**Background**

Machining shops with large BT50 machining centres rough steel and drill heavily with 3/4 in end mills. The cutters work loose or creep out under load, which scraps parts. The shops need an end mill holder that joins these cutters to the spindle and survives daily automatic tool changes.

**Goals**

- Carry a roughing cut of 50 N m. The matching side force acts at the cutter's edge, 50 mm beyond the holder's front face. The cutter must neither turn nor pull out.
- Let an operator change the cutter on a bench with hand tools only, without heating or hydraulic equipment.
- Run the cutter's seat true to the spindle taper within 0.02 mm.
- Meet balance grade G6.3 at 15,000 rpm.
- Pass coolant from the pull stud to the cutter at up to 20 bar.

**Constraints**

- Spindle, tool changer and stud interfaces to MAS 403 BT50:
  - 7:24 taper, 69.85 mm at the gauge line, 101.8 mm long
  - flange 100 mm across, from 3 to 38 mm ahead of the gauge line, with the standard gripper groove
  - two drive keys, 25.4 mm wide
  - M24 pull stud with a 25 mm pilot
- Drawbar pull is 17 to 25 kN. The user supplies the stud.
- Cutter shank: 19.05 mm h6, 51.6 mm long. A flat at mid-length is 11.6 mm long and 1.9 mm deep.
- Front face no more than 85 mm ahead of the gauge line.
- The part ahead of the flange must enter a pocket 50 mm wide to a depth of 30 mm.
- Mass no more than 4.5 kg without cutter and stud.
- It works wet with coolant and chips, inside a guarded machine, and is stored in ordinary shop air.
- Volume: 3,000 a year.

The designer's answer:

**What the cut does to the holder**

A torque of 50 N m at the edge of a 19.05 mm cutter is a side force of 50 / 0.009525 = 5.25 kN. With a 35 degree helix, up to 5.25 × tan 35° = 3.7 kN of it can act as pull-out. The side force stands 50 mm beyond the front face, so every millimetre of holder length adds to the bending.

The standard settles everything from the small end of the taper to the front of the flange. My choices are the grip on the cutter, the nose that carries it, the material and the making.

**Gripping a shank that wants to turn and creep**

A collet grips by friction alone. Turning and pull-out together make 6.4 kN at the shank's surface, so at a friction of 0.1 the collet has to press with 64 kN, and nothing stops the cutter if it slips. A shrink fit can press that hard, but it needs a heater, which the brief rules out.

The shank already has a flat, so I use it. One radial screw presses on the flat and blocks both movements by shape. I choose 5/8-18 UNF with a flat point 11.4 mm across. The flat is 11.6 mm long, which leaves 0.2 mm of end play. The operator draws the cutter outward before tightening, so the flat's rear ramp rests on the screw's chamfer and no back stop is needed.

At 49 N m on the wrench the dry screw gives 49 / (0.2 × 0.0159) = 15 kN. To turn, the shank must lift the screw over the edge of its point, 5.7 mm off the axis. That takes 15 kN × 5.7 mm = 86 N m without counting friction, against 50 N m from the cut. At 95 N m the force is 30 kN. The lead angle is 1.7 degrees, far below the friction angle, so the screw holds itself at rest; under the cut's vibration that is to be tested.

**How short the nose can be**

The screw has to clear the flange. The flange ends at 38 mm, its root fillet at 41 mm, and the screw's countersink has a radius of 9.75 mm, so the axis can't sit behind 50.75 mm. I put it at 52.2 mm. The front face comes 24 mm further on, at 76.2 mm (3 in). Using the full 85 mm would raise the bending moment at the nose's root by a tenth and gain nothing.

The bore is 56 mm deep. With its flat under the screw, the shank ends 6.2 mm short of the floor, so it never bottoms.

**How thick the nose must be**

The 50 mm pocket sets the upper limit. At 44.45 mm the nose has 2.8 mm of clearance a side and a wall of 12.7 mm round the bore. A 38.1 mm nose would have a 9.5 mm wall, and the countersink would leave under 8 mm for thread.

The screw is 12.7 mm long, the same as the wall. Clamped, it sits 1.9 mm below the nose's crown; the next length, 15.9 mm, would stand 1.3 mm proud. All its full thread is engaged when clamped: 12.7 less the two end chamfers is 9.6 mm, or 6.8 turns. That is only 0.6 diameters. If someone oils the screw and still pulls 95 N m, I estimate 48 kN. The body's thread then shears at 48,000 / (0.75 × π × 15.9 × 9.6) = 134 MPa, against the 190 MPa I allow in soft steel.

Bending is worst at the screw hole, not at the root. The lever there is 74 mm, so the moment is 388 N m. Less the hole and the flat opposite, the section modulus is about 4,800 mm³, which gives 81 MPa before stress concentration; fatigue at the hole's threaded edge must still be worked out. The root sees 463 N m on 8,330 mm³, or 56 MPa, and gets a 3 mm fillet.

**Balancing a holder with a screw on one side**

At 15,000 rpm, G6.3 allows 6.3 / 1,571 × 3,900 g = 15.6 g mm. The screw's socket, chamfers and recess leave its side light. I mill a flat across the opposite side of the nose, 15 mm long at its floor and 2.8 mm deep. It removes about 5.6 g at 20.5 mm from the axis, or 115 g mm, over seven times the allowance. The wall beneath it is still 9.9 mm.

The clamped screw itself counts for 15 g × 14 mm = 210 g mm. The holder must therefore be balanced with its screw tight on a test shank, never bare.

**Hard taper, soft threads**

The taper and bore must resist fretting and wear, while the threads must not be brittle. A through-hardened body can't give both. I choose case-hardening steel 20MnCr5 with a 0.7 mm case at about 58 HRC. Stop-off paste keeps carbon out of both threads.

At the stud, 25 kN over 24 mm of M24 thread is 18 MPa in shear. The thread starts behind the 13 mm pilot, where the wall is about 10 mm thick, not at the thin end.

A 12 mm passage joins the stud's hole to the bore. It carries coolant and lets air out as the shank goes in. The mass stays under its limit without lightening pockets.

**From forging to ground taper**

Turned from 105 mm bar, the body would start at 12 kg and lose about two thirds as chips. At 3,000 a year, forging dies are justified. The body is upset along its axis and parted round the flange. The taper's 8.3 degrees a side already serves as draft; the nose gets draft in its machining stock.

Turning makes both ends. Milling cuts the drive slots, the flat and the screw hole. The slots have round ends, so a cutter smaller than their 25.8 mm width can finish them.

Grinding follows hardening and takes about 0.15 mm a side, well within the case. It shapes several details:

- 60 degree centre seats in both mouths locate the hard body.
- A 69 mm neck behind the flange lets the wheel run off the taper.
- Undercuts 0.4 mm deep do the same at the floors of the bore and the stud pilot.

The bore is ground last, with the body held on its finished taper.

**Bought part and assembly**

The set screw is bought: alloy steel 42CrMo4, 45 to 53 HRC, blackened, with a 5/16 in hex socket. The key clears the flange's face by 9.6 mm.

1. Wash the body and gauge the taper, bore and threads.
2. Run the screw in until its tip is level with the bore.
3. Clamp a test shank, check runout and balance, and remove the shank.
4. Oil and pack. The user fits the stud, then the cutter.

**Check against the brief**

- BT50 interfaces: met. The taper is 7:24, 69.85 mm at the gauge line and 101.8 mm long, the flange 100 mm across from 3 to 38 mm, and the M24 thread has its 25 mm pilot. The slots leave each key at least 0.15 mm a side.
- Drawbar pull: met by calculation, 18 MPa in the stud's thread at 25 kN, against the 190 MPa I allow.
- Cutter shank: met, with 0 to 0.022 mm of clearance in an H5 bore and the screw over the flat.
- 50 N m without turning: 86 N m by calculation at only 49 N m on the wrench; with the side force acting too, which takes over 65 N m there, to be tested at 95 N m. Pull-out is blocked by the flat's ramp; to be tested in a cut.
- Hand tools only: met, with a torque wrench and a hex bit long enough to keep the wrench's head outside the flange's rim.
- Seat true within 0.02 mm: the bore is toleranced to 0.01 mm; to be tested on each holder.
- G6.3 at 15,000 rpm: to be tested on each holder. I estimate 7 g mm of the 15.6 allowed with screw and shank in place, but the rim's position tolerance can add 1,230 g × 0.025 mm = 31 g mm. Where to grind off the excess must still be settled.
- Coolant at 20 bar: the passage is open throughout; leakage is to be tested. There is no seal, so the screw's thread weeps a little.
- Front face within 85 mm: met, 76.2 mm.
- 50 mm pocket, 30 mm deep: met, 44.45 mm across over 35 mm.
- Mass: met, 3.9 kg of the 4.5 allowed.
- Wear over daily tool changes: to be tested.

Five more weak spots stay open:

- The screw pushes the shank to one side of its clearance, by up to 0.011 mm. That can add 0.022 mm to the cutter's indicated runout. With the bore's 0.01 mm it may reach 0.032 mm; the shops have yet to be asked whether that will do.
- The side force can rock the shank within its clearance unless the screw presses with 5.25 kN × 99.8 / 25.8 = 20 kN. For the full cut the user must tighten well above 65 N m, to 95 N m; the holder needs that figure marked on it, which isn't in the model yet.
- Screw engagement is short, so the user needs a torque wrench.
- An overtightened stud can swell the taper's small end; its torque limit must be worked out before release.
- The bare steel relies on an oil film in store, and in use on a rust inhibitor in the coolant, which the shops must confirm.

design.py (build123d, millimetres) builds the pieces and their assembly, and ends with product, the parts list, where each made piece names the folder of its shop programs. Its other words: bodies: what moves as one, the first standing still; joints: a tree, each at 0 in the pose drawn; order: each copy with the way it comes from, and how far; show: about six seconds of the product at work; stands: false if it is held, hung or bolted down; mounted: what a wall, door or bench holds; comes_out: pulls right out; spins: how it spins; part_of: the larger machine; yearly: how many are made in a year; spec: the ratings, loads, sizes and flows of such a product; tolerances: datums, sizes and fits that matter, by piece.

FILE: design.py
"""BT50 side-lock end mill holder, 3/4 in bore, 3 in gauge length.

The body's axis is X, with x = 0 at the gauge line and the nose toward +X.
"""

from math import radians, tan

from build123d import *


INCH = 25.4

# Shank: MAS 403 BT50
GAUGE_D = 69.85
TAPER = 7 / 24
TAIL = -101.8
TAIL_ROUND = 1.5
NECK_D, NECK_RAMP, NECK_FILLET = 69, 1.2, 0.8  # run-out for the cone's grinding wheel
FLANGE_D = 100
FLANGE_BACK = 3
FLANGE_FRONT = 38
FLANGE_ROUND = 1

# Gripper groove: MAS 403 BT50
GROOVE_AT = 23.2
GROOVE_MOUTH = 15
GROOVE_ANGLE = 60
ROOT_D = 85
ROOT_W = 7
GROOVE_ROUND = 1

# Drive slots: MAS 403 BT50, for keys 25.4 wide
SLOT_W = 25.8  # the middle of 25.7 H12
SLOT_L = 31
SLOT_FLOOR = 35.4
SLOT_CHAMFER = 0.8  # all round; at the back face it leads the keys in
SLOT_FILLET = 0.5

# Pull stud seat: MAS 403 BT50, M24
PILOT_D, PILOT_L = 25, 13
STUD_LEAD_IN = 45  # the pilot's floor slopes into the thread
STUD_D, STUD_PITCH, STUD_L = 24, 3, 45  # depth of full thread
TAP_LEAD = 2.5 * STUD_PITCH  # the tap's chamfer runs on past the full thread
CORE_L, CORE_POINT = 62, 140  # depth and point angle of the tapping hole
PASSAGE_D = 12  # coolant passage and vent

# Centre seats in both mouths, on which the hardened body is ground
SEAT_ANGLE = 60
BORE_SEAT_L = 1
PILOT_SEAT_L = 2

# Undercut at the floor of each ground bore: DIN 509 E 1.2 x 0.4
RELIEF_FILLET, RELIEF_DEPTH, RELIEF_W, RELIEF_ANGLE = 1.2, 0.4, 4, 15

# Nose, with the bore for a 3/4 in Weldon shank
GAUGE_L = 3 * INCH
NOSE_D = 1.75 * INCH
NOSE_FILLET = 3
BEVEL_L, BEVEL_ANGLE = 8, 25
NOSE_ROUND = 1.5
BORE_D = 0.75 * INCH
BORE_L = 56

# Balancing flat opposite the screw, with 45 degree ramps
FLAT_FROM, FLAT_TO = 46, 61
FLAT_FLOOR = 19.4

# Side-lock screw: 5/8-18 UNF x 1/2 in, for the flat of a 3/4 in Weldon shank to ASME B94.19
SCREW_AT = GAUGE_L - 24  # a shank 51.6 long, with its flat in the middle, stays clear of the bore's floor
SCREW_D, SCREW_PITCH, SCREW_L = 5 / 8 * INCH, INCH / 18, INCH / 2  # as long as the wall is thick
SCREW_CHAMFER = 0.9
POINT_D = 11.4  # fills the flat, 11.6 wide, so that its ramps hold the cutter endwise
SOCKET_AF, SOCKET_L = 5 / 16 * INCH, 7.9
COUNTERSINK_D = 19.5  # clears the thread at the sides too, where the nose falls away
WELDON_DEPTH = 1.9  # from the bore's wall to the flat on the cutter's shank

# Ratings
RPM, BALANCE_GRADE, GRAMS = 15000, 6.3, 3900
SCREW_TORQUE, CLAMP_FORCE = 95, 30000  # N m from a torque wrench, N on the cutter's flat
DRAWBAR_PULL = 25000
CUT_TORQUE, CUT_REACH = 50, 50  # N m, and from the nose to the cut

CORE_D = STUD_D - STUD_PITCH
TAPPED_L = STUD_L + TAP_LEAD
CORE_TIP = CORE_L + CORE_D / 2 / tan(radians(CORE_POINT / 2))
RELIEF_RAMP = RELIEF_DEPTH / tan(radians(RELIEF_ANGLE))
FACE_D = NOSE_D - 2 * BEVEL_L * tan(radians(BEVEL_ANGLE))
FLANK_FOOT = FLANGE_D / 2 - (GROOVE_MOUTH - ROOT_W) / 2 / tan(radians(GROOVE_ANGLE / 2))
SLOT_CENTRE = FLANGE_BACK + SLOT_L - SLOT_W / 2
BORE_FLOOR = GAUGE_L - BORE_L
SEAT_SLOPE = tan(radians(SEAT_ANGLE / 2))


def cone_r(x):
    return (GAUGE_D + TAPER * x) / 2


def corner(sketch, x, r):
    return sketch.vertices().sort_by_distance((x, r, 0))[0]


def make_body():
    rim, nose = FLANGE_D / 2, NOSE_D / 2
    with BuildPart() as body:
        # Cone, neck, flange, gripper groove and nose
        with BuildSketch() as outside:
            Polygon((TAIL, 0), (GAUGE_L, 0), (GAUGE_L, FACE_D / 2), (GAUGE_L - BEVEL_L, nose),
                    (FLANGE_FRONT, nose), (FLANGE_FRONT, rim), (FLANGE_BACK, rim), (FLANGE_BACK, NECK_D / 2),
                    (NECK_RAMP, NECK_D / 2), (0, GAUGE_D / 2), (TAIL, cone_r(TAIL)), align=None)
            fillet(corner(outside, TAIL, cone_r(TAIL)), TAIL_ROUND)
            fillet(corner(outside, FLANGE_BACK, NECK_D / 2), NECK_FILLET)
            fillet([corner(outside, x, rim) for x in (FLANGE_BACK, FLANGE_FRONT)], FLANGE_ROUND)
            fillet(corner(outside, FLANGE_FRONT, nose), NOSE_FILLET)
            fillet(corner(outside, GAUGE_L, FACE_D / 2), NOSE_ROUND)
            with Locations((GROOVE_AT, rim)):
                Trapezoid(GROOVE_MOUTH, rim - ROOT_D / 2, 90 - GROOVE_ANGLE / 2, rotation=180,
                          align=(Align.CENTER, Align.MIN), mode=Mode.SUBTRACT)
            fillet([corner(outside, GROOVE_AT + way * GROOVE_MOUTH / 2, rim) for way in (-1, 1)], GROOVE_ROUND)
        revolve(axis=Axis.X)

        # Two drive slots, chamfered all round their edges
        for side in (Plane.XY, Plane.XY.rotated((180, 0, 0))):
            with BuildSketch(side.offset(SLOT_FLOOR)):
                with Locations((FLANGE_BACK, 0)):
                    SlotOverall(2 * SLOT_L, SLOT_W)
            extrude(amount=rim - SLOT_FLOOR + 1, mode=Mode.SUBTRACT)
            edges = body.edges(Select.LAST).filter_by(lambda edge: abs(edge.center().Z) > SLOT_FLOOR + 1)
            chamfer(edges.filter_by(lambda edge: not edge.is_interior), SLOT_CHAMFER)
            bottom = body.faces().filter_by(Plane.XY).sort_by(Axis(side.origin, side.z_dir))[-1]
            fillet(bottom.edges().filter_by(lambda edge: edge.is_interior), SLOT_FILLET)

        # The groove's root is cut square
        with BuildSketch():
            with Locations((GROOVE_AT, ROOT_D / 2)):
                Rectangle(ROOT_W, rim - ROOT_D / 2, align=(Align.CENTER, Align.MIN))
        revolve(axis=Axis.X, mode=Mode.SUBTRACT)

        # Stud pilot and tool bore, each with a centre seat at its mouth and an undercut at its floor
        for floor, mouth, r, seat, lead_in in [(TAIL + PILOT_L, TAIL, PILOT_D / 2, PILOT_SEAT_L, STUD_LEAD_IN),
                                               (BORE_FLOOR, GAUGE_L, BORE_D / 2, BORE_SEAT_L, 0)]:
            way = 1 if mouth > floor else -1
            relief = r + RELIEF_DEPTH
            with BuildSketch() as bore:
                Polygon((floor - way * relief * tan(radians(lead_in)), 0), (mouth, 0), (mouth, r + seat * SEAT_SLOPE),
                        (mouth - way * seat, r), (floor + way * RELIEF_W, r),
                        (floor + way * (RELIEF_W - RELIEF_RAMP), relief), (floor, relief), align=None)
                fillet(corner(bore, floor, relief), RELIEF_FILLET)
            revolve(axis=Axis.X, mode=Mode.SUBTRACT)

        # Stud thread, tapping hole and passage
        with BuildSketch():
            with Locations((TAIL, 0)):
                Rectangle(TAPPED_L, STUD_D / 2, align=Align.MIN)
                Polygon((0, 0), (CORE_TIP, 0), (CORE_L, CORE_D / 2), (0, CORE_D / 2), align=None)
                Rectangle(BORE_FLOOR - TAIL, PASSAGE_D / 2, align=Align.MIN)
        revolve(axis=Axis.X, mode=Mode.SUBTRACT)

        # Balancing flat
        with BuildSketch(Plane.XY.offset(FLAT_FLOOR)):
            with Locations((FLAT_FROM, 0)):
                Rectangle(FLAT_TO - FLAT_FROM, NOSE_D, align=(Align.MIN, Align.CENTER))
        extrude(amount=nose - FLAT_FLOOR + 1, taper=-45, mode=Mode.SUBTRACT)

        # Screw hole, 5/8-18 UNF
        with Locations(Location((SCREW_AT, 0, -nose), (180, 0, 0))):
            CounterSinkHole(SCREW_D / 2, COUNTERSINK_D / 2, depth=nose, counter_sink_angle=90)
    return body.part


def make_set_screw():
    """The point is at the origin, the socket toward +Z."""
    with BuildPart() as screw:
        Cylinder(SCREW_D / 2, SCREW_L, align=(Align.CENTER, Align.CENTER, Align.MIN))
        chamfer(screw.edges().sort_by(Axis.Z)[0], (SCREW_D - POINT_D) / 2)
        chamfer(screw.edges().sort_by(Axis.Z)[-1], SCREW_CHAMFER)
        with BuildSketch(Plane.XY.offset(SCREW_L)):
            RegularPolygon(SOCKET_AF / 2, 6, major_radius=False)
        extrude(amount=-SOCKET_L, mode=Mode.SUBTRACT)
    return screw.part


AXIS_Z = FLANGE_D / 2
SCREW_POINT = (SCREW_AT, 0, AXIS_Z - BORE_D / 2)
CONE_POINT = (TAIL / 2, cone_r(TAIL / 2), 0)
GROOVE_POINT = (GROOVE_AT + (ROOT_W + GROOVE_MOUTH) / 4, (FLANK_FOOT + FLANGE_D / 2) / 2, 0)
SLOT_FLANKS = [(GROOVE_AT / 2, y * SLOT_W / 2, z * ROOT_D / 2) for z in (1, -1) for y in (1, -1)]
SCREW_CLAMPS = round(360 * WELDON_DEPTH / SCREW_PITCH)
SCREW_IN = round(360 * (SCREW_L - SCREW_CHAMFER - SCREW_PITCH) / SCREW_PITCH)
SCREW_OUT = -round(360 * (SCREW_L + 1) / SCREW_PITCH)

if __name__ == "__main__":
    assembly = Compound(children=[
        Location((0, 0, AXIS_Z)) * make_body(),  # Body-1
        Location(SCREW_POINT, (180, 0, 0)) * make_set_screw(),  # Set screw-1
    ])

product = {
    "name": "BT50 side-lock end mill holder, 3/4 in bore",
    "yearly": 3000,
    "pieces": {
        "Body": {"folder": "body", "material": "case-hardening steel 20MnCr5", "finish": "ground steel",
                 "threads": [{"male": False, "d": STUD_D, "pitch": STUD_PITCH,
                              "from": [TAIL + PILOT_L, 0, 0], "to": [TAIL + TAPPED_L, 0, 0]},
                             {"male": False, "d": SCREW_D, "pitch": SCREW_PITCH,
                              "from": [SCREW_AT, 0, -NOSE_D / 2], "to": [SCREW_AT, 0, -BORE_D / 2]}]},
        "Set screw": {"bought": "side-lock set screw 5/8-18 UNF x 1/2 in, flat point 11.4 for a Weldon flat, 45 to 53 HRC",
                      "material": "alloy steel 42CrMo4", "finish": "blackened steel", "grams": 15,
                      "threads": [{"male": True, "d": SCREW_D, "pitch": SCREW_PITCH,
                                   "from": [0, 0, SCREW_L], "to": [0, 0, 0]}]},
    },
    "bodies": {"holder": ["Body-1"], "screw": ["Set screw-1"]},
    # The cutter's flat stops the screw at SCREW_CLAMPS. In the empty bore it has no stop, and the range ends
    # with one full turn left in the wall
    "joints": [{"name": "clamp", "type": "screw", "on": "holder", "moves": "screw", "at": SCREW_POINT,
                "axis": [0, 0, 1], "pitch": SCREW_PITCH, "range": [SCREW_OUT, SCREW_IN], "comes_out": True}],
    # It turns with the spindle that holds it, not freely
    "spins": {"axis": [1, 0, 0], "at": [0, 0, AXIS_Z]},
    "order": [{"put": ["Body-1"]}, {"put": ["Set screw-1"], "from": [0, 0, -1], "travel": 45}],
    "show": [{"move": {"spin": -90}, "seconds": 1}, {"move": {"clamp": SCREW_OUT + 720}, "seconds": 1.5},
             {"move": {"clamp": SCREW_CLAMPS}, "seconds": 2}, {"move": {"spin": 1080}, "seconds": 2, "steady": True}],
    "stands": False,
    "mounted": ["Body-1"],  # drawn into the spindle's cone by the user's pull stud
    "part_of": "machining centre",
    "spec": {
        "mates": [["Body-1", "BT50 holder"], ["Body-1", "BT50 stud seat"], ["Body-1", "Weldon 19.05 holder"]],
        "size": [GAUGE_L - TAIL, FLANGE_D, FLANGE_D],
        "grams": GRAMS,
        "rpm": RPM,
        # The screw sinks by the depth of the cutter's flat (SCREW_CLAMPS degrees) and presses on it
        "work": [{"drive": "clamp", "by": "arm", "out": "clamp", "travel": SCREW_CLAMPS, "newtons": CLAMP_FORCE}],
        # The wrench, the flat's push on the screw, the drawbar, and the cut: side force and torque at the cutter's edge
        "loads": [{"joint": "clamp", "newton_metres": SCREW_TORQUE},
                  {"on": "Set screw-1", "newtons": CLAMP_FORCE, "way": [0, 0, -1], "at": SCREW_POINT},
                  {"on": "Body-1", "newtons": DRAWBAR_PULL, "way": [-1, 0, 0], "at": [TAIL + STUD_L, 0, AXIS_Z]},
                  {"on": "Body-1", "newtons": round(1000 * CUT_TORQUE / (BORE_D / 2)), "way": [0, 1, 0],
                   "at": [GAUGE_L + CUT_REACH, 0, AXIS_Z + BORE_D / 2]}],
        # From a hollow stud to a hollow cutter. There is no valve or seal: the screw's thread weeps a little.
        "flows": [{"of": "coolant", "bar": 20, "in": [TAIL + PILOT_L, 0, AXIS_Z], "out": [GAUGE_L - 2, 0, AXIS_Z],
                   "bore": 8}],
    },
    "tolerances": {"Body": {
        "general": "ISO 2768-mK",
        # A is the cone, which alone seats in the spindle: it gives the axis and the gauge line. B is a slot's flank
        "datums": [CONE_POINT, SLOT_FLANKS[0]],
        "features": [
            # Cone: gauge line within 0.05 of its place; angle to ISO 1947 AT3, as diameter over its length, plus only
            {"at": CONE_POINT, "size": "js7", "class": "AT3", "taper": [0, 0.004], "roundness": 0.002, "ra": 0.4},
            {"at": [SCREW_AT, BORE_D / 2, 0], "size": "H5", "position": 0.01, "ra": 0.4},
            # Stud pilot and the face for the stud's collar
            {"at": [TAIL + PILOT_L / 2, PILOT_D / 2, 0], "size": "H7", "position": 0.025, "ra": 0.8},
            {"at": [TAIL, PILOT_D / 2 + 2 * PILOT_SEAT_L, 0], "place": 0.2},
            # Rim and groove, for the tool changer
            {"at": [GROOVE_AT / 2, FLANGE_D / 2, 0], "size": "h8", "position": 0.05},
            {"at": GROOVE_POINT, "place": 0.1, "width": [0, 0.1]},
            # Drive slots: 25.7 to 25.9 wide, symmetric to the cone's axis within 0.1
            *[{"at": flank, "place": 0.05} for flank in SLOT_FLANKS],
            *[{"at": [GROOVE_AT / 2, 0, z * SLOT_FLOOR], "place": 0.1} for z in (1, -1)]]}},
}
